Subject: Wheel drive for a child's ride-on car

We supply drive units to a large toy-vehicle manufacturer and need a 12 V gearbox motor for one rear wheel. We will take 200,000 a year. Our customer reopens the price every spring, so we need US$2.80 or less ex works, with room to fall.

Use an RS-390 motor: 16,000 rpm free, 0.018 N m rated, 0.095 N m stalled. It has a 10 mm front boss, two M2.5 holes 16 mm apart and a 2.3 mm shaft. On a 250 mm wheel we want 5 to 7 km/h under load, at least 1.2 N m running and no more than 36 W drawn. The drive must hold 7 N m when stalled, and a stall must end safely, because the car is tested to IEC 62115. Our controller brakes before it reverses.

The unit slides over a fixed 10 mm axle, which carries the car's weight. Two 5 mm pegs, 75 mm apart and 74 mm below the axle, stop it turning. A 3 mm screw holds it 41.8 mm above the axle. The wheel hub is made for a 63 mm six-lobed coupling with round scallops, 9.5 mm in radius and 4.2 mm deep. It needs 6 mm of engagement outside the case. The lead must be at least 200 mm long, with a two-pole 3.96 mm VH plug rated at 10 A.

Loose lead aside, keep within 115 mm below the axle, 55 mm above it and 100 mm across. From the coupling's rim to the motor's soldered tabs we have 120 mm. Mass is 300 g at most.

The cars live outdoors in damp grass and dust. Children pull at everything: allow 100 N sideways on the motor's far end and 100 N along the axle on the coupling.

You are plastic moulders with an assembly bench. Your toolroom builds moulds that open straight, without side cores, and your assemblers have hand presses and screwdrivers.

**Design reasoning**

Heights (z) are measured from the case's seam, positive toward the wheel. Other positions are measured from the axle.

**What the wheel asks of the motor**

1. **Reduction of 101:1.** At 0.018 N m the motor turns at about 13,000 rpm. 6 km/h on a 250 mm wheel is 127 rpm, so the ratio must be about 102. Three spur stages of 10:70, 11:41 and 8:31 give 101.1. At 90% a mesh, running torque is 0.018 × 101.1 × 0.73 = 1.33 N m and stall torque is 7.0 N m. A single worm stage at a typical 50% would pass 12 W of the motor's 24 W, but 1.2 N m at 127 rpm needs 16 W.

2. **Three stages, not two.** Two stages need about 10:1 each. With the 100 mm width limit, and some 6 mm a side for flange and case, the last wheel's module could be only about 1.08. Its 8-tooth pinion would then have 0.9 mm of wall over a 5.2 mm bore. With three stages the last module is 2 and that wall is 3.8 mm.

**Fitting the train between axle and ground**

3. **Wheels in overlapping layers.** The gear axes lie straight below the axle, at 39 and 71.5 mm. The wheels start at z = 1, 6.8 and 14.6, with 0.8 mm between layers. The second wheel overhangs the motor pinion, and the output wheel overhangs the second. The second wheel's tip passes the axle tube's shoulder by about 1.3 mm, so it can hardly grow.

4. **Motor beside the centre line.** Placed straight below the first gear, its 35 mm collar would reach 117 mm below the axle, over the 115 mm limit. Placed straight above, its pinion would hit the second pin's boss. At 120 degrees it sits 14 mm to one side. The collar stays 1.5 mm inside the case edge, and the case ends 101.5 mm below the axle.

**Teeth that survive a stall**

5. **Module grows with force.** Stalled tooth forces are 0.095/0.0035 = 27 N, then 87 N, then 7.0/0.031 = 226 N at the output wheel. Modules are 0.7, 1.25 and 2, and the working faces are 5, 7 and 12.4 mm. All three stages have shifted profiles, and the last two a 25 degree pressure angle, because pinions of 8 to 11 teeth would otherwise be undercut.

6. **Gear materials.** The first and output gears are acetal, which keeps its size in damp air. The second is PA6, so that unlike plastics rub in both of its meshes. The motor pinion is sintered steel, because it grips a 2.3 mm shaft at 16,000 rpm. I estimate peak root stress at stall at up to 47 MPa in the acetal gears (yield 65) and 42 MPa in the second wheel (damp PA6 yields at about 45). The second figure leaves little margin.

**Running on plastic and plain pins**

7. **No bought bearings.** The price aim decides this. The output gear runs directly on a tube moulded with the rear plate, over the car's axle. At stall the load is 226/cos 25° = 249 N on about 15 × 15 mm, or 1.1 MPa. Running, it is a fifth of that at 0.1 m/s. Ball bearings or bronze bushes would add cost with no need at that load.

8. **Thrust faces for a child's pull.** The gear's hub runs on a closed shoulder of about 170 mm², so 100 N gives 0.6 MPa. Outward, its flange meets a closed skirt in the shell, of about 290 mm². Total float is 0.4 mm.

9. **Steel pins held at both ends.** Both compound gears turn on fixed 5 mm pins of C45. On the second pin, the last mesh gives 2.01/0.008/cos 25° = 277 N before its losses. That bends the 20.6 mm span to 277 × 13.7 × 6.9 / 20.6 = 1,270 N mm, or about 104 MPa; the other mesh adds less than a tenth. The plate's bosses reach up into the wheels. This gives the first pin a 7.4 mm seat; a boss that stopped below the wheel would give 4.2 mm.

**Holding a motor that hangs out behind**

10. **A ribbed collar as well as screws.** 100 N at the can's end makes 4.4 N m about the motor's face. The seat pad is only 7 mm in radius, because the face vents begin 8.3 mm from the centre. Across the line of the screws that is 630 N of lift, against 2 × 240 N of clamping. Twelve ribs therefore grip the motor's 28.8 mm flux ring with 0.08 mm of interference. Collar and boss then take the load as a couple. Pivoting on the grip's outer end, it puts 100 × 34 / 11.4 = about 300 N on the boss, or 16 MPa over the 1.9 mm that bears.

11. **Air past the ribs.** About 90 mm² is open between the ribs, against 43 mm² in the face vents. The pad holds the face 1.5 mm off the bridge, so all four vents draw. I order the motor with a fan.

**Closing the case**

12. **Deep shell, flat plate.** All holes and walls run along the axle, so both moulds open straight. Walls are 2.2 mm. PP is cheap, stands grease and damp, and takes tapping screws. Six screws enter from behind: four in lugs outside the wall and two in posts between the large wheels. Without the posts, each side would have nearly 99 mm of seam between screws.

13. **Ears split between the halves.** Together they are 5.2 mm thick. Stall puts 7.0/0.083 = 84 N on a peg, or about 3 MPa.

**Lead and stall protection**

14. Two thin-wall AWG16 wires run in a PVC sleeve to the VH plug. Fitting them here would take a soldering iron and a crimping tool, and our bench has neither. I therefore order the motor with wires, sleeve and plug already fitted, which adds to its price. A PTC in the motor's end cap should cut the 14 A stall current within 3 s and reset when cool. There is no board or sensor; swapping the poles reverses the drive.

**Making**

- Rear plate, front shell and three gears: injection moulded, with draft along the axle. The first wheel's fine teeth have none.
- Each gear: three gates in a ring, in dimples clear of the running faces.
- Motor pinion, made outside to drawing: pressed and sintered, bore sized afterwards.
- Gear pins, made outside to drawing: headed from wire, knurled at one end, running length ground.
- Bought: motor with knurled shaft, fan, PTC and the whole lead fitted; four 2.9 × 9.5 and two 2.9 × 25 tapping screws; two M2.5 × 6 washer-head screws with locking patch.

**Assembly and service**

1. Press the pinion on the shaft, flush with its end.
2. Press the motor into the collar, with a punch slotted to clear its tabs and lead. The 9 mm pinion passes the 10.1 mm pilot hole.
3. Drive the two motor screws from inside, to 0.12 N m.
4. Press both gear pins into the plate, knurl first.
5. Grease and drop on the first, second and output gears.
6. Lower the shell over the coupling and pins; hold the lead aside and drive six screws from behind.
7. Connect the plug and run the drive both ways.

For service, six screws open the case and the gears lift off. Changing the motor means removing the gears, because its screws lie under the first and second wheels. I accept that to keep them out of the weather.

**Check against the brief**

- Speed: met by calculation, about 6 km/h against 5 to 7.
- Running torque: 1.33 N m against 1.2, to be measured, because the 90% a mesh is assumed. At 87% nothing is left over; below that the ratio must rise.
- Power: to be tested. The motor's 3 A running current gives 12 V × 3 A = 36 W, right at the limit; a start briefly draws 14 A.
- 7 N m stalled: to be tested, above all the second gear in damp air. Its 42 MPa against 45 is too close for an estimate: unless a full root-stress calculation shows more margin, the second wheel needs a wider face or a stronger grade before release. Reversing at full speed would overload the teeth, so the drive relies on your controller's braking.
- Envelope: met. 101.5 of 115 mm below, 45.5 of 55 above, 88 of 100 across, 108 of 120 deep to the soldered wire ends.
- Mass: estimated at 270 g, to be weighed.
- Axle, pegs and top screw: met, with holes of 10.3, 5.3 and 3.3 mm. The peg holes are 75 mm apart and 74 mm below the axle, the screw's 41.8 mm above.
- Coupling: 63 mm at the rim, with scallops of 9.5 mm radius and 4.2 mm depth, and 7 mm proud of the case against 6. The fit is open: draft adds about 0.2 mm at the case, and I need your hub's clearance to know whether the cup must shrink.
- Lead and plug: met. The sleeve alone is about 210 mm against 200, and the plug is rated at 10 A on AWG16.
- 100 N on the motor: to be tested. PP relaxes, so the ribs' grip will fade and leave the collar and boss to hold it.
- 100 N on the coupling: pressure is low; wear to be tested.
- IEC 62115 stall and motor temperature: to be tested, with the 10 A plug carrying 14 A until the PTC acts.
- Damp and dust: to be tested. A lip and the skirt shield the gears, but the motor's vents are open.
- Straight-opening moulds: met by the processes above.
- Volume: not shown. Cavities, cycle times and bench times for 200,000 a year have to be worked out.
- Hand assembly: met with hand presses and screwdrivers, because the motor comes with its lead fitted.
- US$2.80, with room to fall: not costed; that needs prices for the motor and bought parts, and our moulding and bench costs. Moulded bearings, plain pins, a PP case and no side cores serve it; the lead fitted by the motor's maker works against it.

design.py (build123d, millimetres) builds the pieces and their assembly, and ends with product, the parts list, where each made piece names the folder of its shop programs. Its other words: bodies: what moves as one, the first standing still; joins: how the copies of a body hold; joints: a tree, each at 0 in the pose drawn; couples: gears, screws, belts and cables; cables: drawn only; order: each copy with the way it comes from, and how far; show: about six seconds of the product at work; stands: false if it is held, hung or bolted down; mounted: what a wall, door or bench holds; part_of: the larger machine; yearly: how many are made in a year; spec: the ratings, loads, sizes and flows of such a product; drives: what moves each axis. Part 1 of 2:

FILE: design.py
"""Ride-on car gearbox: an RS-390 motor, three spur stages and a lobed wheel coupling in a moulded case."""
import functools
import math
from collections import namedtuple

from build123d import *


# The case's own frame: the axle is Z, the cup points to +Z, the head to +Y, and z = 0 is the seam.
ON_BASE = (Align.CENTER, Align.CENTER, Align.MIN)
ON_TOP = (Align.CENTER, Align.CENTER, Align.MAX)


def polar(radius, angle, centre=(0, 0)):
    return centre[0] + radius * math.cos(math.radians(angle)), centre[1] + radius * math.sin(math.radians(angle))


def lean(height, angle):
    return height * math.tan(math.radians(angle))


# Moulding
WALL = 2.2
RIB = 1.3
DRAFT = 1
FINE_DRAFT = 0.6  # bores, tubes and teeth
POCKET_DRAFT = 1.5
ROOT_R = 0.55  # in inside corners
LEAD_IN, HOLE_FLOOR, POCKET_CORNER = 0.4, 1.6, 0.9

# Gear train, 101.1 : 1
# shift: plus on the pinion, minus on the wheel. shift, addendum (the pinion's) and dedendum are in modules.
# gain: tooth thickness that the pinion takes from the wheel.
Stage = namedtuple("Stage", "module pinion wheel pressure shift addendum dedendum backlash gain draft")
MOTOR_STAGE = Stage(module=0.7, pinion=10, wheel=70, pressure=20, shift=0.4, addendum=1, dedendum=1.35, backlash=0.14, gain=0.07, draft=0)
MIDDLE_STAGE = Stage(module=1.25, pinion=11, wheel=41, pressure=25, shift=0.2, addendum=0.9, dedendum=1.3, backlash=0.25, gain=-0.05, draft=FINE_DRAFT)
OUTPUT_STAGE = Stage(module=2, pinion=8, wheel=31, pressure=25, shift=0.4, addendum=0.9, dedendum=1.2, backlash=0.3, gain=0.15, draft=FINE_DRAFT)
WHEEL_ADDENDUM = 1  # modules


def centres(stage):
    return stage.module * (stage.pinion + stage.wheel) / 2


def ratio(stage):
    return stage.wheel / stage.pinion


SECOND_AXIS = (0, -centres(OUTPUT_STAGE))
FIRST_AXIS = (0, SECOND_AXIS[1] - centres(MIDDLE_STAGE))
MOTOR_BEARING = 120  # the way from the first pin to the motor
MOTOR_AXIS = polar(centres(MOTOR_STAGE), MOTOR_BEARING, FIRST_AXIS)

# Case
HEAD_R, TAIL_R = 38.5, 30
FRONT_Z, RING_Z = 30, 37
FRONT_EDGE, RING_EDGE, SMALL_EDGE, BLEND = 2, 1, 0.7, 0.8
OPENING_D = 65
EAR_X, EAR_Y, EAR_R, EAR_HOLE = 37.5, -74, 6.5, 5.3  # for the vehicle's 5 mm pegs, or M4 screws to ISO 4762, whose heads clear the lugs
TOP_EAR_TIP = 45.5
TOP_EAR_R, TOP_EAR_HOLE = 3.7, 3.3  # for an ST2.9 or M3 screw, whose head clears the wall
TOP_EAR_Y = TOP_EAR_TIP - TOP_EAR_R
EAR_Z = 3
LUG_R, LUG_Z, LUG_OUT = 3, 10, 2
HEAD_LUG_ANGLE, TAIL_LUG_ANGLE = 32, -10
POST_X, POST_Y = 30, -23.5
HEAD_RIM_R, HEAD_RIM_BORE, HEAD_RIM_H = 4, 6, 0.8  # a low rim round each long screw's head
POST_R, POST_Z, POST_TIE = 2.9, 15, 3  # the plate's towers meet the shell's posts at POST_Z
LIP_W, LIP_H, LIP_PLAY = 1.4, 2, 0.15
SKIRT_W, SKIRT_TIES = 1.4, 6
GUSSET_REACH, GUSSET_TOP, GUSSET_DROP = 10, 4.5, 2
SHELL_GUSSETS = (45, 135, 225, 315)

LUGS = [(polar(radius + LUG_OUT, way, centre), way)
        for centre, radius, angle in (((0, 0), HEAD_R, HEAD_LUG_ANGLE), (FIRST_AXIS, TAIL_R, TAIL_LUG_ANGLE))
        for way in (angle, 180 - angle)]
POSTS = [(POST_X, POST_Y), (-POST_X, POST_Y)]
LUG_SCREWS = [place for place, way in LUGS]
EARS = [(EAR_X, EAR_Y), (-EAR_X, EAR_Y)]

# Screws: ST2.9 for plastics, and M2.5 pan heads with a washer flange
CASE_SCREW_D, CASE_SCREW_L, CASE_SCREW_PILOT, CASE_SCREW_CLEAR = 2.9, 9.5, 2.2, 3.3
CASE_SCREW_TIP, CASE_SCREW_HEAD = (0.6, 2.3), (5.5, 2.4)  # across, along
POST_SCREW_L = 25
MOTOR_SCREW_D, MOTOR_SCREW_L, MOTOR_SCREW_PITCH, MOTOR_SCREW_CLEAR = 2.5, 6, 0.45, 2.7
MOTOR_SCREW_TIP, MOTOR_SCREW_HEAD, MOTOR_SCREW_FLANGE = (1.9, 0.3), (4.5, 2.2), (6.5, 0.7)

# Gear pins and their seats
PIN_D, PIN_L, PIN_LAND = 5, 36.5, 4  # knurled over PIN_LAND at the plate's end
PIN_GRIP, PIN_SLIP, PIN_END_PLAY, GEAR_PLAY = 0.08, 0.1, 0.6, 0.2
BOSS_R, BOSS_FRONT_Z, BOSS_REAR_Z = 4, 35, -5.5
PIN_Z = BOSS_REAR_Z + HOLE_FLOOR

# The three layers of wheels, from the plate up
FIRST_Z, FLOAT, HUB_PROUD, LAYER_GAP = 1, 0.2, 0.5, 0.8
FIRST_FACE, SECOND_FACE, OUTPUT_FACE = 5, 7, 13.2
SECOND_Z = FIRST_Z + FIRST_FACE + LAYER_GAP
OUTPUT_Z = SECOND_Z + SECOND_FACE + LAYER_GAP
FLANGE_Z = OUTPUT_Z + OUTPUT_FACE
FIRST_TOP = OUTPUT_Z - LAYER_GAP + HUB_PROUD
SECOND_TOP = FLANGE_Z - LAYER_GAP
HUB_R, RIM, WEB_RING, PINION_LAND, GEAR_RIBS = 4.4, 2.6, 1.8, 0.7, 6
FIRST_HUB_SUNK, SECOND_HUB_SUNK, BOSS_ROOM = 3.2, 1, 1  # the plate's bosses reach into the wheels, for long pin seats
BORE_LAND = 15  # the longest that two cores form without draft
GATES, GATE_D, GATE_POST_D, DIMPLE_D, DIMPLE_H = 3, 1.5, 4, 3, 0.6  # on the back of each wheel

# Axle tube and wheel coupling
AXLE_BORE = 10.3  # slides on the vehicle's 10 mm axle
TUBE_R, TUBE_Z = 7.5, 30.5
TUBE_WAIST_Z = 15
TUBE_PLAY = 0.25
THRUST_R = 11  # of the output gear's hub, and of the shoulder on the tube that it runs on
SHOULDER_Z, SHOULDER_WALL = OUTPUT_Z - FLOAT, 1.6
RIB_START_Z, RIB_END_Z = 11, 5  # the plate's ribs, at the shoulder and at the lip
TIE_Z, TIE_PITCH = SECOND_Z - LAYER_GAP, 5.5  # the ribs under the second wheel
POST_ANGLE = math.degrees(math.atan2(POST_Y, POST_X))
TUBE_RIBS = (0, HEAD_LUG_ANGLE, 180 - HEAD_LUG_ANGLE, 180, 180 - POST_ANGLE, POST_ANGLE)
OUTPUT_RIM, OUTPUT_RIBS, OUTPUT_GATE_R = 3, 9, 15
FLANGE_R = 34
FLOOR_Z = FLANGE_Z + WALL
CUP_R, CUP_Z, CUP_WALL, CUP_CORNER = 31.5, 44, 1.8, 3
LOBES, SCALLOP_R, SCALLOP_DEPTH = 6, 9.5, 4.2
CUP_TURN = 15
EJECTOR_D, EJECTOR_R, EJECTOR_DEPTH = 6, 24, 0.15

# Motor seat: the RS-390 face has a 10 mm boss and two M2.5 holes at 16 mm
MOTOR_Z = -6.5
MOTOR_TURN = 45
COLLAR_R, COLLAR_Z = 17.5, -18
COLLAR_BORE, COLLAR_RIBS, COLLAR_RIB_W, COLLAR_GRIP = 31, 12, 1.6, 0.08
PILOT_PLAY, WELL_R, WELL_W = 0.1, 14.5, 12.5
SEAT_T, AIR_GAP, PAD_R, PAD_W, PAD_L = 3.5, 1.5, 7, 7.5, 24
MOTOR_BOSS_D, MOTOR_BOSS_H, MOTOR_HOLES = 10, 3, 16
MOTOR_SCREWS = [polar(MOTOR_HOLES / 2, MOTOR_TURN + way, MOTOR_AXIS) for way in (90, 270)]

# Motor, from its front face; the terminals lie on its X
CAN_D, CAN_L, MOTOR_L, CAN_WALL = 27.6, 44, 47, 0.9
FLUX_D, FLUX_FROM, FLUX_TO = 28.8, -3, -32
VENT_Z, VENT_W, VENT_L = -34.8, 4.2, 16
KEY_ANGLES, KEY_W, KEY_L = (0, 70, 180, 250), 5, 2.5
STAKE_ANGLES, STAKE_W, STAKE_L, STAKE_DEPTH = (35, 125, 215, 305), 2.5, 2, 0.4
END_PLATE, END_BOSS_H = 0.6, 1.6
TERMINAL_R, TERMINAL_W, TERMINAL_T, TERMINAL_Z = 10.5, 2.4, 0.4, -53
SHAFT_END = -49.6
SHAFT_D, SHAFT_OUT = 2.3, 12.5
BUSH_D, BUSH_L = 8.2, 3
MAGNET_R, MAGNET_ARC, MAGNET_FROM, MAGNET_TO = 9.3, 130, -6, -31
POLES, STACK_R, STACK_FROM, STACK_TO, POLE_W = 5, 8.9, -7, -30, 2.4
COIL_FROM, COIL_TO, COIL_T, SHOE_T, SLOT_W = 4, 7.2, 1.5, 1.1, 1.6
COMMUTATOR_R, COMMUTATOR_L, END_PLAY = 3.5, 7, 0.1
BRUSH_Z, BRUSH_W, BRUSH_H, BRUSH_R = -40, 3, 4, 7
PINION_L = 7
# The pinion's H7 bore slides on the h5 shaft. Only the narrow crests of a straight knurl are tight: they bite in, and spare the hub.
KNURL_D, KNURL_ROOT_D, KNURL_L, KNURL_RIDGES = 2.33, 2.08, 3.5, 24
FAN_R, FAN_FROM, FAN_TO, FAN_T = 11.5, -32, -36.8, 0.4
PTC_W, PTC_T, PTC_GAP = 7, 1, 0.5
TAB_EYE, TAB_EYE_UP = (2, 1), 2.2
CAN_EDGE, FLUX_SEAM, CARRIER_WALL, BUSH_PLAY, BAR_GAP, LEAF_KNEE = 1.2, 0.8, 1.2, 0.04, 0.3, 3
CAN_R, CAN_BORE_R = CAN_D / 2, CAN_D / 2 - CAN_WALL
CARRIER_Z = END_PLATE - MOTOR_L
FRONT_BUSH_Z, REAR_BUSH_Z = MOTOR_BOSS_H - CAN_WALL - BUSH_L, CARRIER_Z - END_BOSS_H
THREAD_L, THREAD_COLLAR_R = 2.8, 2.1
FACE_VENTS, FACE_VENT_R, FACE_VENT = 4, 9.5, (5, 2.4)

# Lead: two thin-wall AWG16 wires in a sleeve, and a two-pole plug of the 3.96 mm VH pattern
WIRE_D, SLEEVE_D, SOLDER_D = 2, 5.4, 2.8
BARE_D, BARE_L = 1.3, 4
LEAD_Z, WIRE_BOW = -68, 12
SLEEVE_WAY = [(20, -57), (31, -49), (47, -33), (58, -17), (60.5, -2), (55, 14), (45, 21), (32, 22.5), (-8, 14), (-49, 3.5), (-63, -0.5)]
PLUG_L, PLUG_W, PLUG_H, PLUG_PITCH = 13.5, 7.9, 6.4, 3.96
PLUG_TURN, PLUG_GAP = 200, 1
WINDOW_X, WINDOW_L, WINDOW_W = 10.5, 4.5, 1.5
PLUG_RIM_L, PLUG_RIM_H, NOSE_GROOVE = 1, 0.4, 0.5
CONTACT_W, CONTACT_H, CONTACT_L, CONTACT_X, SOCKET_W = 3, 4.4, 10.5, 12.5, 1.2
LATCH = [(1, 1.6), (1, 2.6), (12.5, 2.6), (13.5, 1.6), (12, 0.8), (12, 1.6), (7.5, 1.6), (7.5, 0), (6, 0), (6, 1.6)]  # along the plug, off its back
LANCE_L, LANCE_H = 2.75, 0.7


def teardrop(inset=0.0, z=0.0):
    """The case's outline: head and tail circles and their common tangents."""
    head, tail = HEAD_R - inset, TAIL_R - inset
    slant = math.degrees(math.asin((HEAD_R - TAIL_R) / -FIRST_AXIS[1]))
    with BuildSketch(Plane.XY.offset(z)) as outline:
        with BuildLine():
            crown = ThreePointArc(polar(head, -slant), polar(head, 90), polar(head, 180 + slant))
            tip = ThreePointArc(*(polar(tail, angle, FIRST_AXIS) for angle in (180 + slant, 270, -slant)))
            Line(crown @ 1, tip @ 0)
            Line(tip @ 1, crown @ 0)
        make_face()
    return outline.sketch


def ear_outlines():
    """The bar through both side ears, and the small ear on the head."""
    with BuildSketch() as ears:
        with Locations((0, EAR_Y)):
            SlotCenterToCenter(2 * EAR_X, 2 * EAR_R)
        with Locations((0, TOP_EAR_Y - TOP_EAR_R)):
            SlotCenterToCenter(2 * TOP_EAR_R, 2 * TOP_EAR_R, rotation=90)
    return ears.sketch


def lug_outlines():
    """The four screw lugs, each running from its screw into the wall."""
    with BuildSketch() as lugs:
        for place, way in LUGS:
            with Locations(polar(-LUG_R, way, place)):
                SlotCenterToCenter(2 * LUG_R, 2 * LUG_R, rotation=way)
    return lugs.sketch


def section(*corners):
    """Half a section through Z, from (radius, z) corners, to be revolved."""
    with BuildSketch(Plane.XZ) as half:
        Polygon(*corners, align=None)
    return half.sketch


def circles_at(builder, *centre):
    """The round edges about that point."""
    return builder.edges().filter_by(GeomType.CIRCLE).filter_by(lambda edge: (edge.arc_center - Vector(*centre)).length < 0.01)


def cored_hole(diameter, depth, land=0.0):
    """A drafted hole from z = 0 to depth with a lead-in at its mouth. It has that diameter at its floor, and over a straight land there."""
    radius, down = diameter / 2, math.copysign(1, depth)
    mouth = radius + lean(abs(depth) - land - LEAD_IN, FINE_DRAFT)
    straight = [(radius, depth - down * land)] if land else []
    with BuildPart() as hole:
        revolve(section((0, 0), (mouth + LEAD_IN, 0), (mouth, down * LEAD_IN), *straight, (radius, depth), (0, depth)), Axis.Z)
    return hole.part


def gusset(height):
    """A triangular rib that stands on z = 0 and leans on a boss about Z."""
    with BuildPart() as rib:
        with BuildSketch():
            Rectangle(GUSSET_REACH, RIB, align=(Align.MIN, Align.CENTER))
        with BuildSketch(Plane.XY.offset(height)):
            Rectangle(GUSSET_TOP, RIB - 2 * lean(height, DRAFT), align=(Align.MIN, Align.CENTER))
        loft(ruled=True)
    return rib.part


def pads(outlines, height):
    """Lugs or ears on the shell, which stand on the seam."""
    with BuildPart() as raised:
        extrude(outlines, amount=height, taper=DRAFT)
        fillet(raised.edges().group_by(Axis.Z)[-1], SMALL_EDGE)
    return raised.part


def front_room():
    """The hollow of the front shell, less all that stands in it."""
    ceiling, lip = FRONT_Z - WALL, RING_Z - WALL
    with BuildPart() as room:
        extrude(teardrop(WALL), amount=ceiling, taper=DRAFT)
        fillet(room.edges().group_by(Axis.Z)[-1], RING_EDGE)
        Cone(HEAD_R - WALL, HEAD_R - WALL - lean(lip, DRAFT), lip, align=ON_BASE)
        fillet(room.edges().group_by(Axis.Z)[-1], SMALL_EDGE)
        # Pin bosses, whose ends take the gears' thrust
        for axis, top in ((FIRST_AXIS, FIRST_TOP), (SECOND_AXIS, SECOND_TOP)):
            face = top + HUB_PROUD + FLOAT
            with Locations((*axis, face)):
                Cone(BOSS_R, BOSS_R + lean(RING_Z - face, FINE_DRAFT), RING_Z - face, align=ON_BASE, mode=Mode.SUBTRACT)
        with Locations(*(Pos(*FIRST_AXIS, ceiling) * Rot(180, 0, angle) for angle in SHELL_GUSSETS)):
            add(gusset(ceiling - FIRST_TOP - GUSSET_DROP), mode=Mode.SUBTRACT)
        # Screw posts in the corners between the two large wheels
        with BuildSketch(Plane.XY.offset(POST_Z)):
            for x, y in POSTS:
                with Locations((x, y)):
                    Circle(POST_R)
                with Locations((x + math.copysign(POST_R, x), y)):
                    Rectangle(2 * POST_R, POST_TIE)
        extrude(amount=RING_Z - POST_Z, taper=-FINE_DRAFT, mode=Mode.SUBTRACT)
        # A closed skirt under the ring, tied to the wall, is the thrust face for the output gear's flange
        bore, foot = OPENING_D / 2, FLOOR_Z + FLOAT
        slope = lean(lip - foot, DRAFT)
        revolve(section((bore + slope, foot), (bore + slope + SKIRT_W, foot), (bore + 2 * slope + SKIRT_W, lip), (bore, lip)), Axis.Z, mode=Mode.SUBTRACT)
        with BuildSketch(Plane.XY.offset(foot + LAYER_GAP)):
            with PolarLocations(bore + SKIRT_W / 2, SKIRT_TIES, start_angle=270):
                Rectangle(HEAD_R - bore, RIB, align=(Align.MIN, Align.CENTER))
        extrude(amount=RING_Z - foot, taper=-DRAFT, mode=Mode.SUBTRACT)
    return room.part


@functools.cache
def make_front_shell():
    with BuildPart() as shell:
        extrude(teardrop(), amount=FRONT_Z, taper=DRAFT)
        fillet(shell.edges().group_by(Axis.Z)[-1], FRONT_EDGE)
        Cone(HEAD_R, HEAD_R - lean(RING_Z, DRAFT), RING_Z, align=ON_BASE)
        fillet(shell.edges().group_by(Axis.Z)[-1], RING_EDGE)
        fillet(circles_at(shell, 0, 0, FRONT_Z), BLEND)
        # Screw lugs, blended into the wall, and ears
        wall, lugs = shell.part, pads(lug_outlines(), LUG_Z)
        add(lugs)
        fillet(new_edges(wall, lugs, combined=shell.part).filter_by(lambda edge: edge.center().Z > LEAD_IN), BLEND)
        add(pads(ear_outlines(), EAR_Z))
        # Pin bosses on the front
        with BuildPart() as bosses:
            with Locations((*FIRST_AXIS, FRONT_Z), (*SECOND_AXIS, FRONT_Z)):
                Cone(BOSS_R, BOSS_R - lean(BOSS_FRONT_Z - FRONT_Z, 2 * DRAFT), BOSS_FRONT_Z - FRONT_Z, align=ON_BASE)
            fillet(bosses.edges().group_by(Axis.Z)[-1], SMALL_EDGE)
        fillet(circles_at(shell, *FIRST_AXIS, FRONT_Z).sort_by(SortBy.RADIUS)[0], ROOT_R)
        add(front_room(), mode=Mode.SUBTRACT)
        # Opening for the cup
        with Locations((0, 0, RING_Z)):
            Cone(OPENING_D / 2, OPENING_D / 2 + lean(WALL, DRAFT), WALL, align=ON_TOP, mode=Mode.SUBTRACT)
        # Pin seats
        for axis, top in ((FIRST_AXIS, FIRST_TOP), (SECOND_AXIS, SECOND_TOP)):
            face = top + HUB_PROUD + FLOAT
            with Locations((*axis, face)):
                add(cored_hole(PIN_D + PIN_SLIP, PIN_Z + PIN_L + PIN_END_PLAY - face), mode=Mode.SUBTRACT)
        # Pilot holes for the screws
        with Locations(*LUG_SCREWS):
            add(cored_hole(CASE_SCREW_PILOT, LUG_Z - HOLE_FLOOR), mode=Mode.SUBTRACT)
        with Locations(*((x, y, POST_Z) for x, y in POSTS)):
            add(cored_hole(CASE_SCREW_PILOT, FRONT_Z - WALL - POST_Z), mode=Mode.SUBTRACT)
        # Holes in the ears
        with BuildSketch():
            with Locations(*EARS):
                Circle(EAR_HOLE / 2)
            with Locations((0, TOP_EAR_Y)):
                Circle(TOP_EAR_HOLE / 2)
        extrude(amount=EAR_Z, mode=Mode.SUBTRACT)
    return shell.part


def tube_radius(z):
    """The outside of the axle tube, on which the output gear runs."""
    return TUBE_R + lean(TUBE_Z - z, FINE_DRAFT)


def across_collar(offset, z):
    """The outline of the well that crosses the motor collar, grown by offset."""
    with BuildSketch(Plane.XY.offset(z)) as outline:
        with Locations(MOTOR_AXIS):
            Circle(WELL_R + offset)
            Rectangle(WELL_W + 2 * offset, 2 * COLLAR_R, rotation=MOTOR_TURN, mode=Mode.INTERSECT)
        fillet(outline.vertices(), RIB)
    return outline.sketch


def plate_ribs():
    """Ribs brace the axle tube's shoulder against the tooth load, and three of them carry the top ear"""
    reach = HEAD_R - WALL - LIP_PLAY - LIP_W / 2
    with BuildPart() as ribs:
        for way, count in (*((way, 1) for way in TUBE_RIBS), (90, 3)):
            with BuildSketch():
                with Locations(Rot(0, 0, way)):
                    with GridLocations(0, TIE_PITCH, 1, count):
                        Rectangle(HEAD_R, RIB, align=(Align.MIN, Align.CENTER))
            extrude(amount=RIB_START_Z, taper=DRAFT)
        revolve(section((TUBE_R - RIB, 0), (reach, 0), (reach - lean(RIB_END_Z, DRAFT), RIB_END_Z),
                        (THRUST_R + RIB, RIB_START_Z), (TUBE_R - RIB, RIB_START_Z)), Axis.Z, mode=Mode.INTERSECT)
        # Twin ties from the second pin's boss to the tube hold the last mesh at its centres; one more runs to each tower
        for place, count in (((0, 0), 2), *((post, 1) for post in POSTS)):
            span = Vector(place) - Vector(SECOND_AXIS)
            with BuildSketch():
                with Locations(Pos(*SECOND_AXIS) * Rot(0, 0, math.degrees(math.atan2(span.Y, span.X)))):
                    with GridLocations(0, TIE_PITCH, 1, count):
                        Rectangle(span.length, RIB, align=(Align.MIN, Align.CENTER))
            extrude(amount=TIE_Z, taper=DRAFT)
    return ribs.part


def collar_ribs():
    """Ribs in the collar grip the flux ring, so that the motor can't rock; its cooling air passes between them"""
    grip, ring, mouth = (FLUX_D - COLLAR_GRIP) / 2, MOTOR_Z + FLUX_FROM, COLLAR_Z + SMALL_EDGE
    with BuildPart() as ribs:
        with BuildSketch(Plane.XY.offset(-WALL)):
            with PolarLocations(FLUX_D / 2, COLLAR_RIBS, start_angle=MOTOR_TURN + 180 / COLLAR_RIBS):
                Rectangle(COLLAR_R - grip + RIB, COLLAR_RIB_W)
        extrude(amount=mouth + WALL, taper=FINE_DRAFT)
        revolve(section((0, -WALL), (grip - lean(-WALL - ring, DRAFT), -WALL), (grip, ring), (grip, mouth + 2 * LEAD_IN),
                        (grip + LEAD_IN, mouth), (0, mouth)), Axis.Z, mode=Mode.SUBTRACT)
    return ribs.part


@functools.cache
def make_rear_plate():
    bridge_z, seat_top = MOTOR_Z + AIR_GAP, MOTOR_Z + SEAT_T
    with BuildPart() as plate:
        with BuildSketch() as outline:
            add([teardrop(), ear_outlines(), lug_outlines()])
            for angle in (HEAD_LUG_ANGLE, 180 - HEAD_LUG_ANGLE):
                fillet(outline.vertices().sort_by_distance(polar(HEAD_R, angle))[:2], BLEND)
        extrude(amount=-WALL)
        fillet(plate.edges().group_by(Axis.Z)[0], SMALL_EDGE)
        # The lip locates the shell and keeps the grease in
        with BuildPart() as lip:
            extrude(teardrop(WALL + LIP_PLAY), amount=LIP_H, taper=2 * DRAFT)
            chamfer(lip.edges().group_by(Axis.Z)[-1], LEAD_IN)
            extrude(teardrop(WALL + LIP_PLAY + LIP_W), amount=LIP_H, mode=Mode.SUBTRACT)
        add(plate_ribs())
        # Towers that carry the two long screws up to the shell's posts
        with Locations(*POSTS):
            Cone(POST_R + lean(POST_Z, FINE_DRAFT), POST_R, POST_Z, align=ON_BASE)
        with Locations(*((x, y, -WALL) for x, y in POSTS)):
            Cone(CASE_SCREW_CLEAR / 2 + lean(POST_Z + WALL, FINE_DRAFT), CASE_SCREW_CLEAR / 2, POST_Z + WALL, align=ON_BASE, mode=Mode.SUBTRACT)
        # Rims round those screws' heads
        with Locations(*((x, y, -WALL) for x, y in POSTS)):
            Cone(HEAD_RIM_R - lean(HEAD_RIM_H, 4 * DRAFT), HEAD_RIM_R, HEAD_RIM_H, align=ON_TOP)
            Cone(HEAD_RIM_BORE / 2 + lean(HEAD_RIM_H, 4 * DRAFT), HEAD_RIM_BORE / 2, HEAD_RIM_H, align=ON_TOP, mode=Mode.SUBTRACT)
        # Axle tube
        revolve(section((0, 0), (tube_radius(0), 0), (tube_radius(TUBE_Z - LEAD_IN), TUBE_Z - LEAD_IN), (TUBE_R - LEAD_IN, TUBE_Z), (0, TUBE_Z)), Axis.Z)
        # Its closed shoulder is the thrust face for the output gear's hub, and is cored out from the back
        Cone(THRUST_R + lean(SHOULDER_Z, DRAFT), THRUST_R, SHOULDER_Z, align=ON_BASE)
        add(pockets(TUBE_R - LEAD_IN, THRUST_R - SHOULDER_WALL, -WALL, SHOULDER_Z, draft=FINE_DRAFT), mode=Mode.SUBTRACT)
        waist = AXLE_BORE / 2
        back, front = waist + lean(TUBE_WAIST_Z + WALL, FINE_DRAFT), waist + lean(TUBE_Z - TUBE_WAIST_Z, FINE_DRAFT)
        revolve(section((0, -WALL), (back + LEAD_IN, -WALL), (back, LEAD_IN - WALL), (waist, TUBE_WAIST_Z),
                        (front, TUBE_Z - LEAD_IN), (front + LEAD_IN, TUBE_Z), (0, TUBE_Z)), Axis.Z, mode=Mode.SUBTRACT)
        # Motor collar
        with BuildPart() as collar:
            depth = -WALL - COLLAR_Z
            with Locations((*MOTOR_AXIS, -WALL)):
                Cone(COLLAR_R - lean(depth, DRAFT), COLLAR_R, depth, align=ON_TOP)
                Cone(COLLAR_BORE / 2 + lean(depth, FINE_DRAFT), COLLAR_BORE / 2, depth, align=ON_TOP, mode=Mode.SUBTRACT)
            fillet(collar.edges().group_by(Axis.Z)[0], SMALL_EDGE)
        fillet(circles_at(plate, *MOTOR_AXIS, -WALL).sort_by(SortBy.RADIUS)[-1], ROOT_R)
        with Locations(MOTOR_AXIS):
            add(collar_ribs())
        # The motor is screwed to a sunk bridge across the collar
        slope = lean(-WALL - bridge_z, DRAFT)
        loft([across_collar(WALL - slope, bridge_z), across_collar(WALL, -WALL)], ruled=True)
        # A pad round the pilot and the screws holds the motor's face off the bridge, so that all four vents are open
        with BuildSketch(Plane.XY.offset(bridge_z)):
            with Locations(MOTOR_AXIS):
                Circle(PAD_R)
                SlotOverall(PAD_L, PAD_W, rotation=MOTOR_TURN + 90)
        extrude(amount=-AIR_GAP)
        # The bridge's well takes the screw heads under the first wheel
        loft([across_collar(-slope, seat_top), across_collar(0, 0)], ruled=True, mode=Mode.SUBTRACT)
        with Locations((*MOTOR_AXIS, MOTOR_Z)):
            add(cored_hole(MOTOR_BOSS_D + PILOT_PLAY, SEAT_T), mode=Mode.SUBTRACT)
        with Locations(*((*place, MOTOR_Z) for place in MOTOR_SCREWS)):
            Cone(MOTOR_SCREW_CLEAR / 2 + lean(SEAT_T, FINE_DRAFT), MOTOR_SCREW_CLEAR / 2, SEAT_T, align=ON_BASE, mode=Mode.SUBTRACT)
        # Pin bosses on the back
        with BuildPart() as bosses:
            with Locations((*FIRST_AXIS, -WALL), (*SECOND_AXIS, -WALL)):
                Cone(BOSS_R - lean(-WALL - BOSS_REAR_Z, 2 * DRAFT), BOSS_R, -WALL - BOSS_REAR_Z, align=ON_TOP)
            fillet(bosses.edges().group_by(Axis.Z)[0], SMALL_EDGE)
        # Thrust bosses and pin seats inside
        for axis, hub_z in ((FIRST_AXIS, FIRST_Z + FIRST_HUB_SUNK), (SECOND_AXIS, SECOND_Z + SECOND_HUB_SUNK)):
            face = hub_z - HUB_PROUD - FLOAT
            with Locations(axis):
                Cone(HUB_R, HUB_R - lean(face, DRAFT), face, align=ON_BASE)
            with Locations((*axis, face)):
                add(cored_hole(PIN_D - PIN_GRIP, PIN_Z - face, PIN_LAND), mode=Mode.SUBTRACT)
        fillet([circles_at(plate, *FIRST_AXIS, z).sort_by(SortBy.RADIUS)[0] for z in (0, -WALL)], ROOT_R)
        # Holes for the case screws and in the ears
        with BuildSketch():
            with Locations(*LUG_SCREWS):
                Circle(CASE_SCREW_CLEAR / 2)
            with Locations(*EARS):
                Circle(EAR_HOLE / 2)
            with Locations((0, TOP_EAR_Y)):
                Circle(TOP_EAR_HOLE / 2)
        extrude(amount=-WALL, mode=Mode.SUBTRACT)
    return plate.part


def tip_and_root(stage, pinion):
    module, count = stage.module, stage.pinion if pinion else stage.wheel
    shift, addendum = (stage.shift, stage.addendum) if pinion else (-stage.shift, WHEEL_ADDENDUM)
    return module * (count / 2 + shift + addendum), module * (count / 2 + shift - stage.dedendum)


def tooth_outline(stage, pinion, facing, z=0.0, inset=0.0):
    """Involute teeth with full round roots. A pinion turns a tooth, a wheel a gap, toward the angle facing."""
    module, count, backlash = stage.module, stage.pinion if pinion else stage.wheel, stage.backlash
    pressure, step = math.radians(stage.pressure), 360 / count
    pitch_r = module * count / 2
    base_r = pitch_r * math.cos(pressure)
    tip_r, root_r = (radius - inset for radius in tip_and_root(stage, pinion))
    thickness = (module * math.pi - backlash) / 2 + (1 if pinion else -1) * (2 * stage.shift * module * math.tan(pressure) + stage.gain)

    def roll(radius):
        return math.acos(min(base_r / radius, 1))

    def half_angle(radius):
        return math.degrees(thickness / (2 * pitch_r) - inset / base_r + math.tan(pressure) - pressure - math.tan(roll(radius)) + roll(radius))

    def root_under(radius):
        """The bottom of the round that leaves both flanks of a gap at that radius, tangent to them."""
        gap = math.radians(step / 2 - half_angle(radius))
        return radius * (math.cos(gap) - math.sin(gap) * math.tan(math.pi / 4 - (gap + roll(radius)) / 2))

    foot_r = min((root_r + module * k / 200 for k in range(200)), key=lambda radius: abs(root_under(radius) - root_r))
    radii = [foot_r + (tip_r - foot_r) * (k / 4) ** 1.5 for k in range(5)]
    with BuildLine() as tooth:
        rising = Spline(*(polar(radius, -half_angle(radius)) for radius in radii))
        falling = Spline(*(polar(radius, half_angle(radius)) for radius in reversed(radii)))
        ThreePointArc(rising @ 1, polar(tip_r, 0), falling @ 0)
        ThreePointArc(falling @ 1, polar(root_r, step / 2), polar(foot_r, step - half_angle(foot_r)))
    first = facing if pinion else facing + step / 2
    with BuildSketch(Plane.XY.offset(z)) as outline:
        make_face([edge.rotate(Axis.Z, first + k * step) for k in range(count) for edge in tooth.edges()])
    return outline.sketch


def toothed_disc(stage, pinion, facing, bottom, top):
    """Pinions narrow upward and wheels downward, so that drafted flanks meet along their whole width."""
    inset = lean((top - bottom) / 2, stage.draft) * (1 if pinion else -1)
    with BuildPart() as disc:
        if inset:
            loft([tooth_outline(stage, pinion, facing, bottom, -inset), tooth_outline(stage, pinion, facing, top, inset)], ruled=True)
        else:
            extrude(tooth_outline(stage, pinion, facing, bottom), amount=top - bottom, dir=(0, 0, 1))
    return disc.part


def sector(inner, outer, z, inset, ribs):
    """The room between two neighbouring ribs of a wheel."""
    with BuildSketch(Plane.XY.offset(z)) as room:
        Circle(outer - inset)
        Circle(inner + inset, mode=Mode.SUBTRACT)
        for angle, side in ((0, -1), (360 / ribs, 1)):
            with Locations(Rot(0, 0, angle) * Pos(0, side * (outer - RIB / 2 - inset))):
                Rectangle(4 * outer, 2 * outer, mode=Mode.SUBTRACT)
        fillet(room.vertices(), POCKET_CORNER - inset)
    return room.sketch


def pockets(inner, outer, z, depth, ribs=GEAR_RIBS, draft=POCKET_DRAFT):
    """The ring of pockets between a wheel's ribs, open at z."""
    with BuildPart() as pocket:
        loft([sector(inner, outer, z, 0, ribs), sector(inner, outer, z + depth, lean(depth, draft), ribs)], ruled=True)
        fillet(pocket.edges().group_by(Axis.Z)[-1], ROOT_R)
    with BuildPart() as ring:
        with PolarLocations(0, ribs):
            add(pocket.part)
    return ring.part


def web_radii(wheel_stage, pinion_stage):
    """Where a compound gear's web leaves the ring under its pinion, and where it meets the rim."""
    return tip_and_root(pinion_stage, True)[0] + PINION_LAND, tip_and_root(wheel_stage, False)[1] - RIM


def gate_radius(wheel_stage, pinion_stage):
    """A compound gear is fed through the ring under its pinion."""
    return web_radii(wheel_stage, pinion_stage)[0] - WEB_RING / 2


def gate_posts(radius, height):
    """Posts on the ribs, clear of every running face, and a dimple in each that hides the gate's pip even at its longest"""
    with BuildPart() as posts:
        with PolarLocations(radius, GATES):
            Cone(GATE_POST_D / 2, GATE_POST_D / 2 + lean(height, FINE_DRAFT), height, align=ON_BASE)
    with BuildPart() as dimples:
        with PolarLocations(radius, GATES):
            Cone(DIMPLE_D / 2, DIMPLE_D / 2 - DIMPLE_H / 3, DIMPLE_H, align=ON_BASE)
            Cylinder(GATE_D / 2, DIMPLE_H, align=ON_BASE, mode=Mode.SUBTRACT)
    return posts.part, dimples.part


def compound_gear(wheel_stage, wheel_facing, face, pinion_stage, height, sunk):
    """A ribbed wheel on z = 0 with the next stage's solid pinion on top, whose tooth faces +Y"""
    ring, rim = web_radii(wheel_stage, pinion_stage)
    recess, bore = (face - WALL) / 2, (PIN_D + GEAR_PLAY) / 2
    bottom, top = sunk - HUB_PROUD, height + HUB_PROUD
    land_z = max(bottom + LEAD_IN, top - BORE_LAND)
    with BuildPart() as gear:
        add(toothed_disc(wheel_stage, False, wheel_facing, 0, face))
        # The web lies in the middle, and is cored out under the pinion
        back = pockets(ring, rim, 0, recess)
        add(back, mode=Mode.SUBTRACT)
        mirror(back, about=Plane.XY.offset(face / 2), mode=Mode.SUBTRACT)
        add(pockets(HUB_R, ring - WEB_RING, 0, face - WALL), mode=Mode.SUBTRACT)
        Cone(HUB_R + BOSS_ROOM + lean(sunk, POCKET_DRAFT), HUB_R + BOSS_ROOM, sunk, align=ON_BASE, mode=Mode.SUBTRACT)
        posts, dimples = gate_posts(gate_radius(wheel_stage, pinion_stage), face - WALL)
        add(posts)
        add(dimples, mode=Mode.SUBTRACT)
        add(toothed_disc(pinion_stage, True, 90, face, height))
        # Thrust faces, and the bore: a funnel that holds grease, then a straight land under the tooth loads
        with Locations((0, 0, bottom), (0, 0, height)):
            Cylinder(BOSS_R, HUB_PROUD, align=ON_BASE)
        revolve(section((0, bottom), (bore + LEAD_IN, bottom), (bore, land_z), (bore, top), (0, top)), Axis.Z, mode=Mode.SUBTRACT)
    return gear.part


@functools.cache
def make_first_gear():
    return compound_gear(MOTOR_STAGE, MOTOR_BEARING, FIRST_FACE, MIDDLE_STAGE, FIRST_TOP - FIRST_Z, FIRST_HUB_SUNK)


@functools.cache
def make_second_gear():
    return compound_gear(MIDDLE_STAGE, 270, SECOND_FACE, OUTPUT_STAGE, SECOND_TOP - SECOND_Z, SECOND_HUB_SUNK)


def cup_outline(inset, z):
    """The wheel coupling: a circle with six scallops for the ribs of the wheel's hub."""
    with BuildSketch(Plane.XY.offset(z)) as outline:
        Circle(CUP_R - inset)
        with PolarLocations(CUP_R - SCALLOP_DEPTH + SCALLOP_R, LOBES):
            Circle(SCALLOP_R + inset, mode=Mode.SUBTRACT)
        fillet(outline.vertices(), CUP_CORNER - inset)
    return outline.sketch


@functools.cache
def make_output_gear():
    spread = lean(CUP_Z - FLOOR_Z, DRAFT)
    with BuildPart() as gear:
        # Wheel, ribbed from behind
        add(toothed_disc(OUTPUT_STAGE, False, 270 - CUP_TURN, OUTPUT_Z, FLANGE_Z))
        # The flange is the cup's floor; its rim runs under the shell's skirt
        with Locations((0, 0, FLANGE_Z)):
            Cone(FLANGE_R, FLANGE_R - lean(WALL, DRAFT), WALL, align=ON_BASE)
        # The pockets leave a hub, whose end runs on the plate's shoulder
        add(pockets(THRUST_R, tip_and_root(OUTPUT_STAGE, False)[1] - OUTPUT_RIM, OUTPUT_Z, OUTPUT_FACE, OUTPUT_RIBS, FINE_DRAFT), mode=Mode.SUBTRACT)
        posts, dimples = gate_posts(OUTPUT_GATE_R, OUTPUT_FACE)
        with Locations((0, 0, OUTPUT_Z)):
            add(posts)
            add(dimples, mode=Mode.SUBTRACT)
        with BuildPart() as cup:
            loft([cup_outline(-spread, FLOOR_Z), cup_outline(0, CUP_Z)], ruled=True)
            loft([cup_outline(CUP_WALL + spread, FLOOR_Z), cup_outline(CUP_WALL, CUP_Z)], ruled=True, mode=Mode.SUBTRACT)
            fillet(cup.edges().group_by(Axis.Z)[-1], LEAD_IN)
        fillet(gear.edges(Select.LAST).group_by(Axis.Z)[0], ROOT_R)
        with Locations((0, 0, FLOOR_Z)):
            with PolarLocations(EJECTOR_R, LOBES, start_angle=180 / LOBES):
                Cylinder(EJECTOR_D / 2, EJECTOR_DEPTH, align=ON_TOP, mode=Mode.SUBTRACT)
        # The bore follows the tube's taper
        low, high = (tube_radius(z) + TUBE_PLAY / 2 for z in (OUTPUT_Z + LEAD_IN, FLOOR_Z))
        revolve(section((0, OUTPUT_Z), (low + LEAD_IN, OUTPUT_Z), (low, OUTPUT_Z + LEAD_IN), (high, FLOOR_Z), (0, FLOOR_Z)), Axis.Z, mode=Mode.SUBTRACT)
    return gear.part


def make_pinion():
    """Sintered. A flat ram presses it over the knurl until the ram meets the shaft's end"""
    bore = SHAFT_D / 2
    with BuildPart() as pinion:
        add(toothed_disc(MOTOR_STAGE, True, 0, 0, PINION_L))
        revolve(section((0, 0), (bore + LEAD_IN, 0), (bore, LEAD_IN), (bore, PINION_L), (0, PINION_L)), Axis.Z, mode=Mode.SUBTRACT)
    return pinion.part


def make_gear_pin():
    """Ground steel. A straight knurl at z = 0 bites into the plate, so that the pin can't turn and melt its seat"""
    with BuildPart() as pin:
        Cylinder(PIN_D / 2, PIN_L, align=ON_BASE)
        chamfer(pin.edges().filter_by(GeomType.CIRCLE), LEAD_IN)
    return pin.part


def pan_head_screw(diameter, length, tip_d, tip_l, head_d, head_h):
    radius, head = diameter / 2, head_d / 2
    with BuildPart() as screw:
        with BuildSketch(Plane.XZ):
            with BuildLine():
                side = Polyline((0, head_h), (0, -length), (tip_d / 2, -length), (radius, tip_l - length), (radius, 0), (head, 0), (head, head_h / 2))
                TangentArc((0, head_h), side @ 1, tangent=(1, 0))
            make_face()
        revolve(axis=Axis.Z)
        # Cross recess
        for plane in (Plane.XZ, Plane.YZ):
            with BuildSketch(plane):
                Polygon((-0.4, 0.6), (0.4, 0.6), (radius, head_h), (-radius, head_h), align=None)
            extrude(amount=0.3, both=True, mode=Mode.SUBTRACT)
    return screw.part


def make_case_screw():
    return pan_head_screw(CASE_SCREW_D, CASE_SCREW_L, *CASE_SCREW_TIP, *CASE_SCREW_HEAD)


def make_post_screw():
    return pan_head_screw(CASE_SCREW_D, POST_SCREW_L, *CASE_SCREW_TIP, *CASE_SCREW_HEAD)


def make_motor_screw():
    """Its flange spreads the clamp over 27 mm2 of the seat"""
    across, thick = MOTOR_SCREW_FLANGE
    with BuildPart() as screw:
        add(pan_head_screw(MOTOR_SCREW_D, MOTOR_SCREW_L, *MOTOR_SCREW_TIP, *MOTOR_SCREW_HEAD))
        Cylinder(across / 2, thick, align=ON_BASE)
    return screw.part


# The motor is bought complete. Its parts share its frame: the front face on z = 0, the shaft to +Z.
def make_motor_can():
    boss = MOTOR_BOSS_D / 2
    with BuildPart() as can:
        Cylinder(CAN_R, CAN_L, align=ON_TOP)
        fillet(can.edges().group_by(Axis.Z)[-1], CAN_EDGE)
        Cylinder(boss, MOTOR_BOSS_H, align=ON_BASE)
        fillet(can.edges().group_by(Axis.Z)[-1], SMALL_EDGE)
        revolve(section((0, -CAN_L), (CAN_BORE_R, -CAN_L), (CAN_BORE_R, -CAN_WALL), (BUSH_D / 2, -CAN_WALL), (BUSH_D / 2, MOTOR_BOSS_H - CAN_WALL),
                        (SHAFT_D, MOTOR_BOSS_H - CAN_WALL), (SHAFT_D, MOTOR_BOSS_H), (0, MOTOR_BOSS_H)), Axis.Z, mode=Mode.SUBTRACT)
        # Tapped collars and vents in the face
        with PolarLocations(MOTOR_HOLES / 2, 2, start_angle=90):
            Cylinder(THREAD_COLLAR_R, THREAD_L, align=ON_TOP)
            Cylinder(MOTOR_SCREW_D / 2, THREAD_L, align=ON_TOP, mode=Mode.SUBTRACT)
        with BuildSketch():
            with PolarLocations(FACE_VENT_R, FACE_VENTS, start_angle=180 / FACE_VENTS):
                SlotOverall(*FACE_VENT, rotation=90)
        extrude(amount=-CAN_WALL, mode=Mode.SUBTRACT)
        # Vent slots, and the notches for the brush carrier's keys
        with BuildSketch(Plane.YZ):
            with Locations((0, VENT_Z)):
                SlotOverall(VENT_L, VENT_W)
        extrude(amount=CAN_D, both=True, mode=Mode.SUBTRACT)
        with Locations(*(Rot(0, 0, angle) * Pos(CAN_R, 0, -CAN_L) for angle in KEY_ANGLES)):
            Box(KEY_W, KEY_W, KEY_L, align=ON_BASE, mode=Mode.SUBTRACT)
        # Dents where the rim is staked into the carrier
        for angle in STAKE_ANGLES:
            with BuildSketch(Plane.XZ.rotated((0, 0, angle))):
                Polygon((CAN_R, STAKE_L - CAN_L), (CAN_R - STAKE_DEPTH, -CAN_L), (CAN_R, -CAN_L), align=None)
            extrude(amount=STAKE_W / 2, both=True, mode=Mode.SUBTRACT)
    return can.part


def make_flux_ring():
    with BuildPart() as ring:
        with BuildSketch(Plane.XY.offset(FLUX_TO)):
            Circle(FLUX_D / 2)
            Circle(CAN_R, mode=Mode.SUBTRACT)
            with Locations((-CAN_R, 0)):  # the seam of the rolled strip
                Rectangle(FLUX_D / 4, FLUX_SEAM, mode=Mode.SUBTRACT)
        extrude(amount=FLUX_FROM - FLUX_TO)
    return ring.part


def make_motor_magnet():
    """A ferrite arc"""
    with BuildPart() as magnet:
        revolve(section((MAGNET_R, MAGNET_TO), (CAN_BORE_R, MAGNET_TO), (CAN_BORE_R, MAGNET_FROM), (MAGNET_R, MAGNET_FROM)), Axis.Z, MAGNET_ARC)
    return magnet.part


def make_motor_bush():
    """Oiled sintered bronze"""
    with BuildPart() as bush:
        Cylinder(BUSH_D / 2, BUSH_L, align=ON_BASE)
        Cylinder((SHAFT_D + BUSH_PLAY) / 2, BUSH_L, align=ON_BASE, mode=Mode.SUBTRACT)
    return bush.part


def make_brush_carrier():
    skirt_z, inside = VENT_Z - VENT_W / 2 - CARRIER_WALL / 2, CAN_BORE_R - CARRIER_WALL
    with BuildPart() as carrier:
        revolve(section((BUSH_D / 2, CARRIER_Z), (CAN_R, CARRIER_Z), (CAN_R, -CAN_L), (CAN_BORE_R, -CAN_L), (CAN_BORE_R, skirt_z),
                        (inside, skirt_z), (inside, CARRIER_Z + CARRIER_WALL), (BUSH_D / 2, CARRIER_Z + CARRIER_WALL)), Axis.Z)
        fillet(carrier.edges().group_by(Axis.Z)[0].sort_by(SortBy.RADIUS)[-1], RING_EDGE)
        with BuildSketch(Plane.XY.offset(-CAN_L)):
            with Locations(*(Rot(0, 0, angle) * Pos(CAN_R, 0) for angle in KEY_ANGLES)):
                Rectangle(KEY_W, KEY_W)
            Circle(CAN_R, mode=Mode.INTERSECT)
            Circle(inside, mode=Mode.SUBTRACT)
        extrude(amount=KEY_L)
        with PolarLocations(TERMINAL_R, 2):
            Box(TERMINAL_T, TERMINAL_W, MOTOR_L, align=ON_TOP, mode=Mode.SUBTRACT)
    return carrier.part


def make_motor_end_plate():
    boss, rim, end = MOTOR_BOSS_D / 2, CAN_R - RING_EDGE, -MOTOR_L - END_BOSS_H
    with BuildPart() as plate:
        revolve(section((SHAFT_D, end), (boss, end), (boss + END_BOSS_H, -MOTOR_L), (rim, -MOTOR_L), (rim, CARRIER_Z),
                        (BUSH_D / 2, CARRIER_Z), (BUSH_D / 2, REAR_BUSH_Z), (SHAFT_D, REAR_BUSH_Z)), Axis.Z)
        with PolarLocations(TERMINAL_R, 2):
            Box(TERMINAL_T + 2, TERMINAL_W + 2, MOTOR_L, align=ON_TOP, mode=Mode.SUBTRACT)
    return plate.part


def make_motor_terminal():
    """A solder tab, with the leaf spring that presses its brush on the commutator."""
    inner, outer, leaf = TERMINAL_R - TERMINAL_T / 2, TERMINAL_R + TERMINAL_T / 2, BRUSH_R + TERMINAL_T
    with BuildPart() as terminal:
        with BuildSketch(Plane.YZ.offset(inner)):
            with Locations((0, TERMINAL_Z)):
                RectangleRounded(TERMINAL_W, BRUSH_Z + BRUSH_H / 2 - TERMINAL_Z, 0.6, align=(Align.CENTER, Align.MIN))
            with Locations((0, TERMINAL_Z + TAB_EYE_UP)):
                SlotOverall(*TAB_EYE, rotation=90, mode=Mode.SUBTRACT)
        extrude(amount=TERMINAL_T)
        with BuildSketch(Plane.XY.offset(BRUSH_Z - BRUSH_H / 2)):
            Polygon((inner, 0), (outer, 0), (outer, LEAF_KNEE), (2 * LEAF_KNEE, leaf), (-BRUSH_W / 2, leaf), (-BRUSH_W / 2, BRUSH_R),
                    (2 * LEAF_KNEE - TERMINAL_T / 2, BRUSH_R), (inner, LEAF_KNEE - TERMINAL_T / 2), align=None)
        extrude(amount=BRUSH_H)
    return terminal.part


def make_protected_terminal():
    """The other tab reaches its leaf spring through a PTC chip, which cuts a stall short"""
    with BuildPart() as terminal:
        add(make_motor_terminal())
        with Locations((TERMINAL_R, 0, BRUSH_Z - BRUSH_H / 2)):
            Box(2 * TERMINAL_T, PTC_W, PTC_GAP, align=ON_TOP, mode=Mode.SUBTRACT)
        with Locations((TERMINAL_R - TERMINAL_T / 2, 0, BRUSH_Z + BRUSH_H / 2)):
            Box(PTC_T, PTC_W, PTC_W, align=(Align.MAX, Align.CENTER, Align.MAX))
    return terminal.part


def make_solder_joint():
    """The bead that holds a wire on its tab, and the wire's bare, tinned end."""
    with BuildPart() as bead:
        with Locations((TERMINAL_R, 0, TERMINAL_Z - TERMINAL_T)):
            Sphere(SOLDER_D / 2)
            Cylinder(BARE_D / 2, BARE_L, align=ON_TOP)
        add(make_motor_terminal(), mode=Mode.SUBTRACT)
    return bead.part


def make_motor_brush():
    """Carbon"""
    with BuildPart() as brush:
        with BuildSketch(Plane.XY.offset(BRUSH_Z)):
            Rectangle(BRUSH_W, BRUSH_R, align=(Align.CENTER, Align.MIN))
            Circle(COMMUTATOR_R, mode=Mode.SUBTRACT)
        extrude(amount=BRUSH_H / 2, both=True)
    return brush.part


def make_motor_rotor():
    """Knurled shaft, thrust sleeve, slotted lamination stack and fan."""
    with BuildPart() as rotor:
        with BuildSketch(Plane.XY.offset(STACK_TO)):
            Circle(STACK_R)
            Circle(STACK_R - SHOE_T, mode=Mode.SUBTRACT)
            with PolarLocations(STACK_R, POLES, start_angle=180 / POLES):
                Rectangle(4 * SHOE_T, SLOT_W, mode=Mode.SUBTRACT)
            with PolarLocations(0, POLES):
                Rectangle(STACK_R - SHOE_T / 2, POLE_W, align=(Align.MIN, Align.CENTER))
            Circle(COMMUTATOR_R)
        extrude(amount=STACK_FROM - STACK_TO)
        with Locations((0, 0, STACK_FROM)):
            Cylinder(SHAFT_D, FRONT_BUSH_Z - END_PLAY - STACK_FROM, align=ON_BASE)
        with Locations((0, 0, SHAFT_END)):
            Cylinder(SHAFT_D / 2, SHAFT_OUT - SHAFT_END, align=ON_BASE)
        chamfer(rotor.edges().group_by(Axis.Z)[0] + rotor.edges().group_by(Axis.Z)[-1], 0.3)
        # The knurl ends short of the tip, which leads the pinion on
        with Locations((0, 0, SHAFT_OUT - PINION_L + LEAD_IN)):
            Cylinder(KNURL_D / 2, KNURL_L, align=ON_BASE)
            with PolarLocations(KNURL_ROOT_D / 2, KNURL_RIDGES):
                with Locations(Rot(0, 0, -45)):
                    Box(LEAD_IN, LEAD_IN, KNURL_L, align=Align.MIN, mode=Mode.SUBTRACT)
        # The fan, one blade on each pole, draws air in at the face and throws it out of the can's slots
        heel = STACK_R - SHOE_T + FAN_T / 2
        for pole in range(POLES):
            with BuildSketch(Plane.XZ.rotated((0, 0, pole * 360 / POLES))):
                Polygon((heel, STACK_TO), (heel, FAN_TO), (FAN_R, FAN_TO), (FAN_R, FAN_FROM), (STACK_R - FAN_T / 2, FAN_FROM), (STACK_R - FAN_T / 2, STACK_TO), align=None)
            extrude(amount=FAN_T / 2, both=True)
        revolve(section((heel - FAN_T, FAN_TO - FAN_T), (FAN_R + FAN_T, FAN_TO - FAN_T), (FAN_R + FAN_T, FAN_TO), (heel - FAN_T, FAN_TO)), Axis.Z)
    return rotor.part

def make_rotor_winding():
    """A coil round each pole, and the ring of leads that runs to the commutator"""
    length = STACK_FROM - STACK_TO
    with BuildPart() as coil:
        with BuildSketch(Plane.YZ.offset(COIL_FROM)):
            with Locations((0, (STACK_FROM + STACK_TO) / 2)):
                SlotOverall(length + 4 * COIL_T, POLE_W + 2 * COIL_T, rotation=90)
                Rectangle(POLE_W, length, mode=Mode.SUBTRACT)
        extrude(amount=COIL_TO - COIL_FROM)
    with BuildPart() as winding:
        with PolarLocations(0, POLES):
            add(coil.part)
        revolve(section((SHAFT_D, STACK_TO - COIL_T), (COIL_FROM + COIL_T, STACK_TO - COIL_T), (COMMUTATOR_R, BRUSH_Z + COMMUTATOR_L / 2),
                        (SHAFT_D, BRUSH_Z + COMMUTATOR_L / 2)), Axis.Z)
    return winding.part


def make_commutator():
    """Five copper bars on a sleeve"""
    end = REAR_BUSH_Z + BUSH_L + END_PLAY
    with BuildPart() as commutator:
        with Locations((0, 0, STACK_TO)):
            Cylinder(SHAFT_D, STACK_TO - end, align=ON_TOP)
        with BuildSketch(Plane.XY.offset(BRUSH_Z)):
            Circle(COMMUTATOR_R)
            with PolarLocations(COMMUTATOR_R, POLES):
                Rectangle(4 * BAR_GAP, BAR_GAP, mode=Mode.SUBTRACT)
        extrude(amount=COMMUTATOR_L / 2, both=True)
        Cylinder(SHAFT_D / 2, MOTOR_L, align=ON_TOP, mode=Mode.SUBTRACT)
    return commutator.part


def make_plug_housing():
    """The wires enter at x = 0; the contacts' windows face +Z, the latch -Z."""
    with BuildPart() as housing:
        Box(PLUG_L, PLUG_W, PLUG_H, align=(Align.MIN, Align.CENTER, Align.CENTER))
        fillet(housing.edges().filter_by(Axis.X), LEAD_IN)
        chamfer(housing.edges().group_by(Axis.X)[-1], 0.3)
        # A rim to grip at the wires' end
        with BuildSketch(Plane.YZ):
            RectangleRounded(PLUG_W + 2 * PLUG_RIM_H, PLUG_H, LEAD_IN)
        extrude(amount=PLUG_RIM_L)
        with BuildSketch(Plane.XZ):
            Polygon(*((x, -PLUG_H / 2 - off) for x, off in LATCH), align=None)
        extrude(amount=PLUG_PITCH / 2, both=True)
        with GridLocations(0, PLUG_PITCH, 1, 2):
            Box(CONTACT_X, CONTACT_W, CONTACT_H, align=(Align.MIN, Align.CENTER, Align.CENTER), mode=Mode.SUBTRACT)
            Box(PLUG_L, SOCKET_W + LEAD_IN, SOCKET_W + LEAD_IN, align=(Align.MIN, Align.CENTER, Align.CENTER), mode=Mode.SUBTRACT)
            with Locations((WINDOW_X, 0, PLUG_H / 2)):
                Box(WINDOW_L, WINDOW_W, PLUG_H / 2, mode=Mode.SUBTRACT)
                # Each window runs on to the nose as a shallow groove
                Box(WINDOW_L, WINDOW_W, NOSE_GROOVE, align=(Align.MIN, Align.CENTER, Align.MAX), mode=Mode.SUBTRACT)
    return housing.part


def make_plug_contact():
    """Crimp barrel, socket, and the lance that latches in the housing's window."""
    with BuildPart() as contact:
        Box(CONTACT_L / 2, CONTACT_W, CONTACT_H, align=(Align.MAX, Align.CENTER, Align.CENTER))
        Box(CONTACT_L / 2 - 1, SOCKET_W, SOCKET_W, align=(Align.MAX, Align.CENTER, Align.CENTER), mode=Mode.SUBTRACT)
        with BuildSketch(Plane.YZ.offset(-CONTACT_L)):
            Circle(WIRE_D / 2 + 0.3)
            Circle(WIRE_D / 2, mode=Mode.SUBTRACT)
        extrude(amount=CONTACT_L / 2)
        with BuildSketch(Plane.XZ):
            heel, top = WINDOW_X - WINDOW_L / 2 - CONTACT_X, CONTACT_H / 2
            Polygon((heel, top), (heel + LANCE_L, top), (heel, top + LANCE_H), align=None)
        extrude(amount=SOCKET_W / 2, both=True)
    return contact.part


# Where things stand: head up, cup toward -y, the tail's tip on z = 0
CASE = Pos(0, 0, TAIL_R - FIRST_AXIS[1]) * Rot(90, 0, 0)
MOTOR = CASE * Pos(*MOTOR_AXIS, MOTOR_Z) * Rot(0, 0, MOTOR_TURN)
PLUG = CASE * Pos(*polar(PLUG_GAP, PLUG_TURN, SLEEVE_WAY[-1]), LEAD_Z) * Rot(0, 0, PLUG_TURN)
AXLE = [0, -1, 0]
BEHIND = [0, 1, 0]


def point(place, x, y, z=0.0):
    return [round(v, 3) for v in (place * Pos(x, y, z)).position]


def way(place, x, y, z):
    return [round(v, 3) for v in (place * Pos(x, y, z)).position - place.position]


SLEEVE_LINE = Edge.make_spline([Vector(x, y, LEAD_Z) for x, y in SLEEVE_WAY])


def along_sleeve(apart=0.0, end=1.0, steps=16):
    """Places and headings along the sleeve, apart from its middle."""
    shares = [end * k / steps for k in range(steps + 1)]
    return [["case", point(CASE, *(SLEEVE_LINE @ s + Vector(0, 0, 1).cross(SLEEVE_LINE % s) * apart)), way(CASE, *(SLEEVE_LINE % s))] for s in shares]


def wire_run(side):
    """From a motor tab (side 1 or -1), in a loose bow to the sleeve, through it, and into the plug."""
    tab = Vector(*polar(side * TERMINAL_R, MOTOR_TURN, MOTOR_AXIS))
    ahead = Vector(*SLEEVE_WAY[0]) - SLEEVE_LINE % 0 * WIRE_BOW
    bow = (tab + ahead) / 2
    return [["case", point(MOTOR, side * TERMINAL_R, 0, TERMINAL_Z - BARE_L), BEHIND],
            ["case", point(CASE, bow.X, bow.Y, LEAD_Z - WIRE_BOW), way(CASE, *(ahead - tab).normalized())],
            *along_sleeve(side * WIRE_D / 2, end=0.95),
            ["case", point(PLUG, CONTACT_X - CONTACT_L + WIRE_D, side * PLUG_PITCH / 2), way(PLUG, 1, 0, 0)]]


if __name__ == "__main__":
    gear_pin, case_screw, post_screw, motor_screw = make_gear_pin(), make_case_screw(), make_post_screw(), make_motor_screw()
    magnet, bush, brush = make_motor_magnet(), make_motor_bush(), make_motor_brush()
    solder, contact = make_solder_joint(), make_plug_contact()
    assembly = Compound(children=[
        CASE * make_rear_plate(),  # Rear plate-1
        CASE * make_front_shell(),  # Front shell-1
        CASE * Rot(0, 0, CUP_TURN) * make_output_gear(),  # Output gear-1
        CASE * Pos(*SECOND_AXIS, SECOND_Z) * make_second_gear(),  # Second gear-1
        CASE * Pos(*FIRST_AXIS, FIRST_Z) * make_first_gear(),  # First gear-1
        CASE * Pos(*MOTOR_AXIS, MOTOR_Z + SHAFT_OUT - PINION_L) * Rot(0, 0, MOTOR_BEARING + 180) * make_pinion(),  # Pinion-1
        *[CASE * Pos(*axis, PIN_Z) * gear_pin for axis in (FIRST_AXIS, SECOND_AXIS)],  # Gear pin
        *[CASE * Pos(*place, -WALL) * Rot(180, 0, 0) * case_screw for place in LUG_SCREWS],  # Case screw
        *[CASE * Pos(*place, -WALL) * Rot(180, 0, 0) * post_screw for place in POSTS],  # Post screw
        *[CASE * Pos(*place, MOTOR_Z + SEAT_T) * motor_screw for place in MOTOR_SCREWS],  # Motor screw
        MOTOR * make_motor_can(),  # Motor can-1
        MOTOR * make_flux_ring(),  # Flux ring-1
        *[MOTOR * Rot(0, 0, angle - MAGNET_ARC / 2) * magnet for angle in (90, 270)],  # Motor magnet
        *[MOTOR * Pos(0, 0, z) * bush for z in (FRONT_BUSH_Z, REAR_BUSH_Z)],  # Motor bush
        MOTOR * make_brush_carrier(),  # Brush carrier-1
        MOTOR * make_motor_end_plate(),  # Motor end plate-1
        MOTOR * make_motor_terminal(),  # Motor terminal-1
        MOTOR * Rot(0, 0, 180) * make_protected_terminal(),  # Protected terminal-1
        *[MOTOR * Rot(0, 0, angle) * brush for angle in (0, 180)],  # Motor brush
        MOTOR * make_motor_rotor(),  # Motor rotor-1
        MOTOR * make_rotor_winding(),  # Rotor winding-1
        MOTOR * make_commutator(),  # Commutator-1
        *[MOTOR * Rot(0, 0, angle) * solder for angle in (0, 180)],  # Solder joint
        PLUG * make_plug_housing(),  # Plug housing-1
        *[PLUG * Pos(CONTACT_X, side * PLUG_PITCH / 2) * contact for side in (1, -1)],  # Plug contact
    ])


def copies(name, count):
    return [f"{name}-{k + 1}" for k in range(count)]


MOTOR_NAME = ("RS-390 brushed DC motor 12 V 25 W 16000 rpm with knurled shaft, fan, 4 A PTC overload protector "
              "and fitted lead with two-pole plug, VH 3.96 mm, 10 A continuous on AWG16")
TERMINALS = ["Motor terminal-1", "Protected terminal-1"]
STATOR = ["Motor can-1", "Flux ring-1", *copies("Motor magnet", 2), *copies("Motor bush", 2), "Brush carrier-1", "Motor end plate-1",
          *TERMINALS, *copies("Motor brush", 2)]
ROTOR = ["Motor rotor-1", "Rotor winding-1", "Commutator-1"]
LEAD = [*copies("Solder joint", 2), "Plug housing-1", *copies("Plug contact", 2)]  # fitted by the motor's maker, with the wires and sleeve
REDUCTION = ratio(MOTOR_STAGE) * ratio(MIDDLE_STAGE) * ratio(OUTPUT_STAGE)
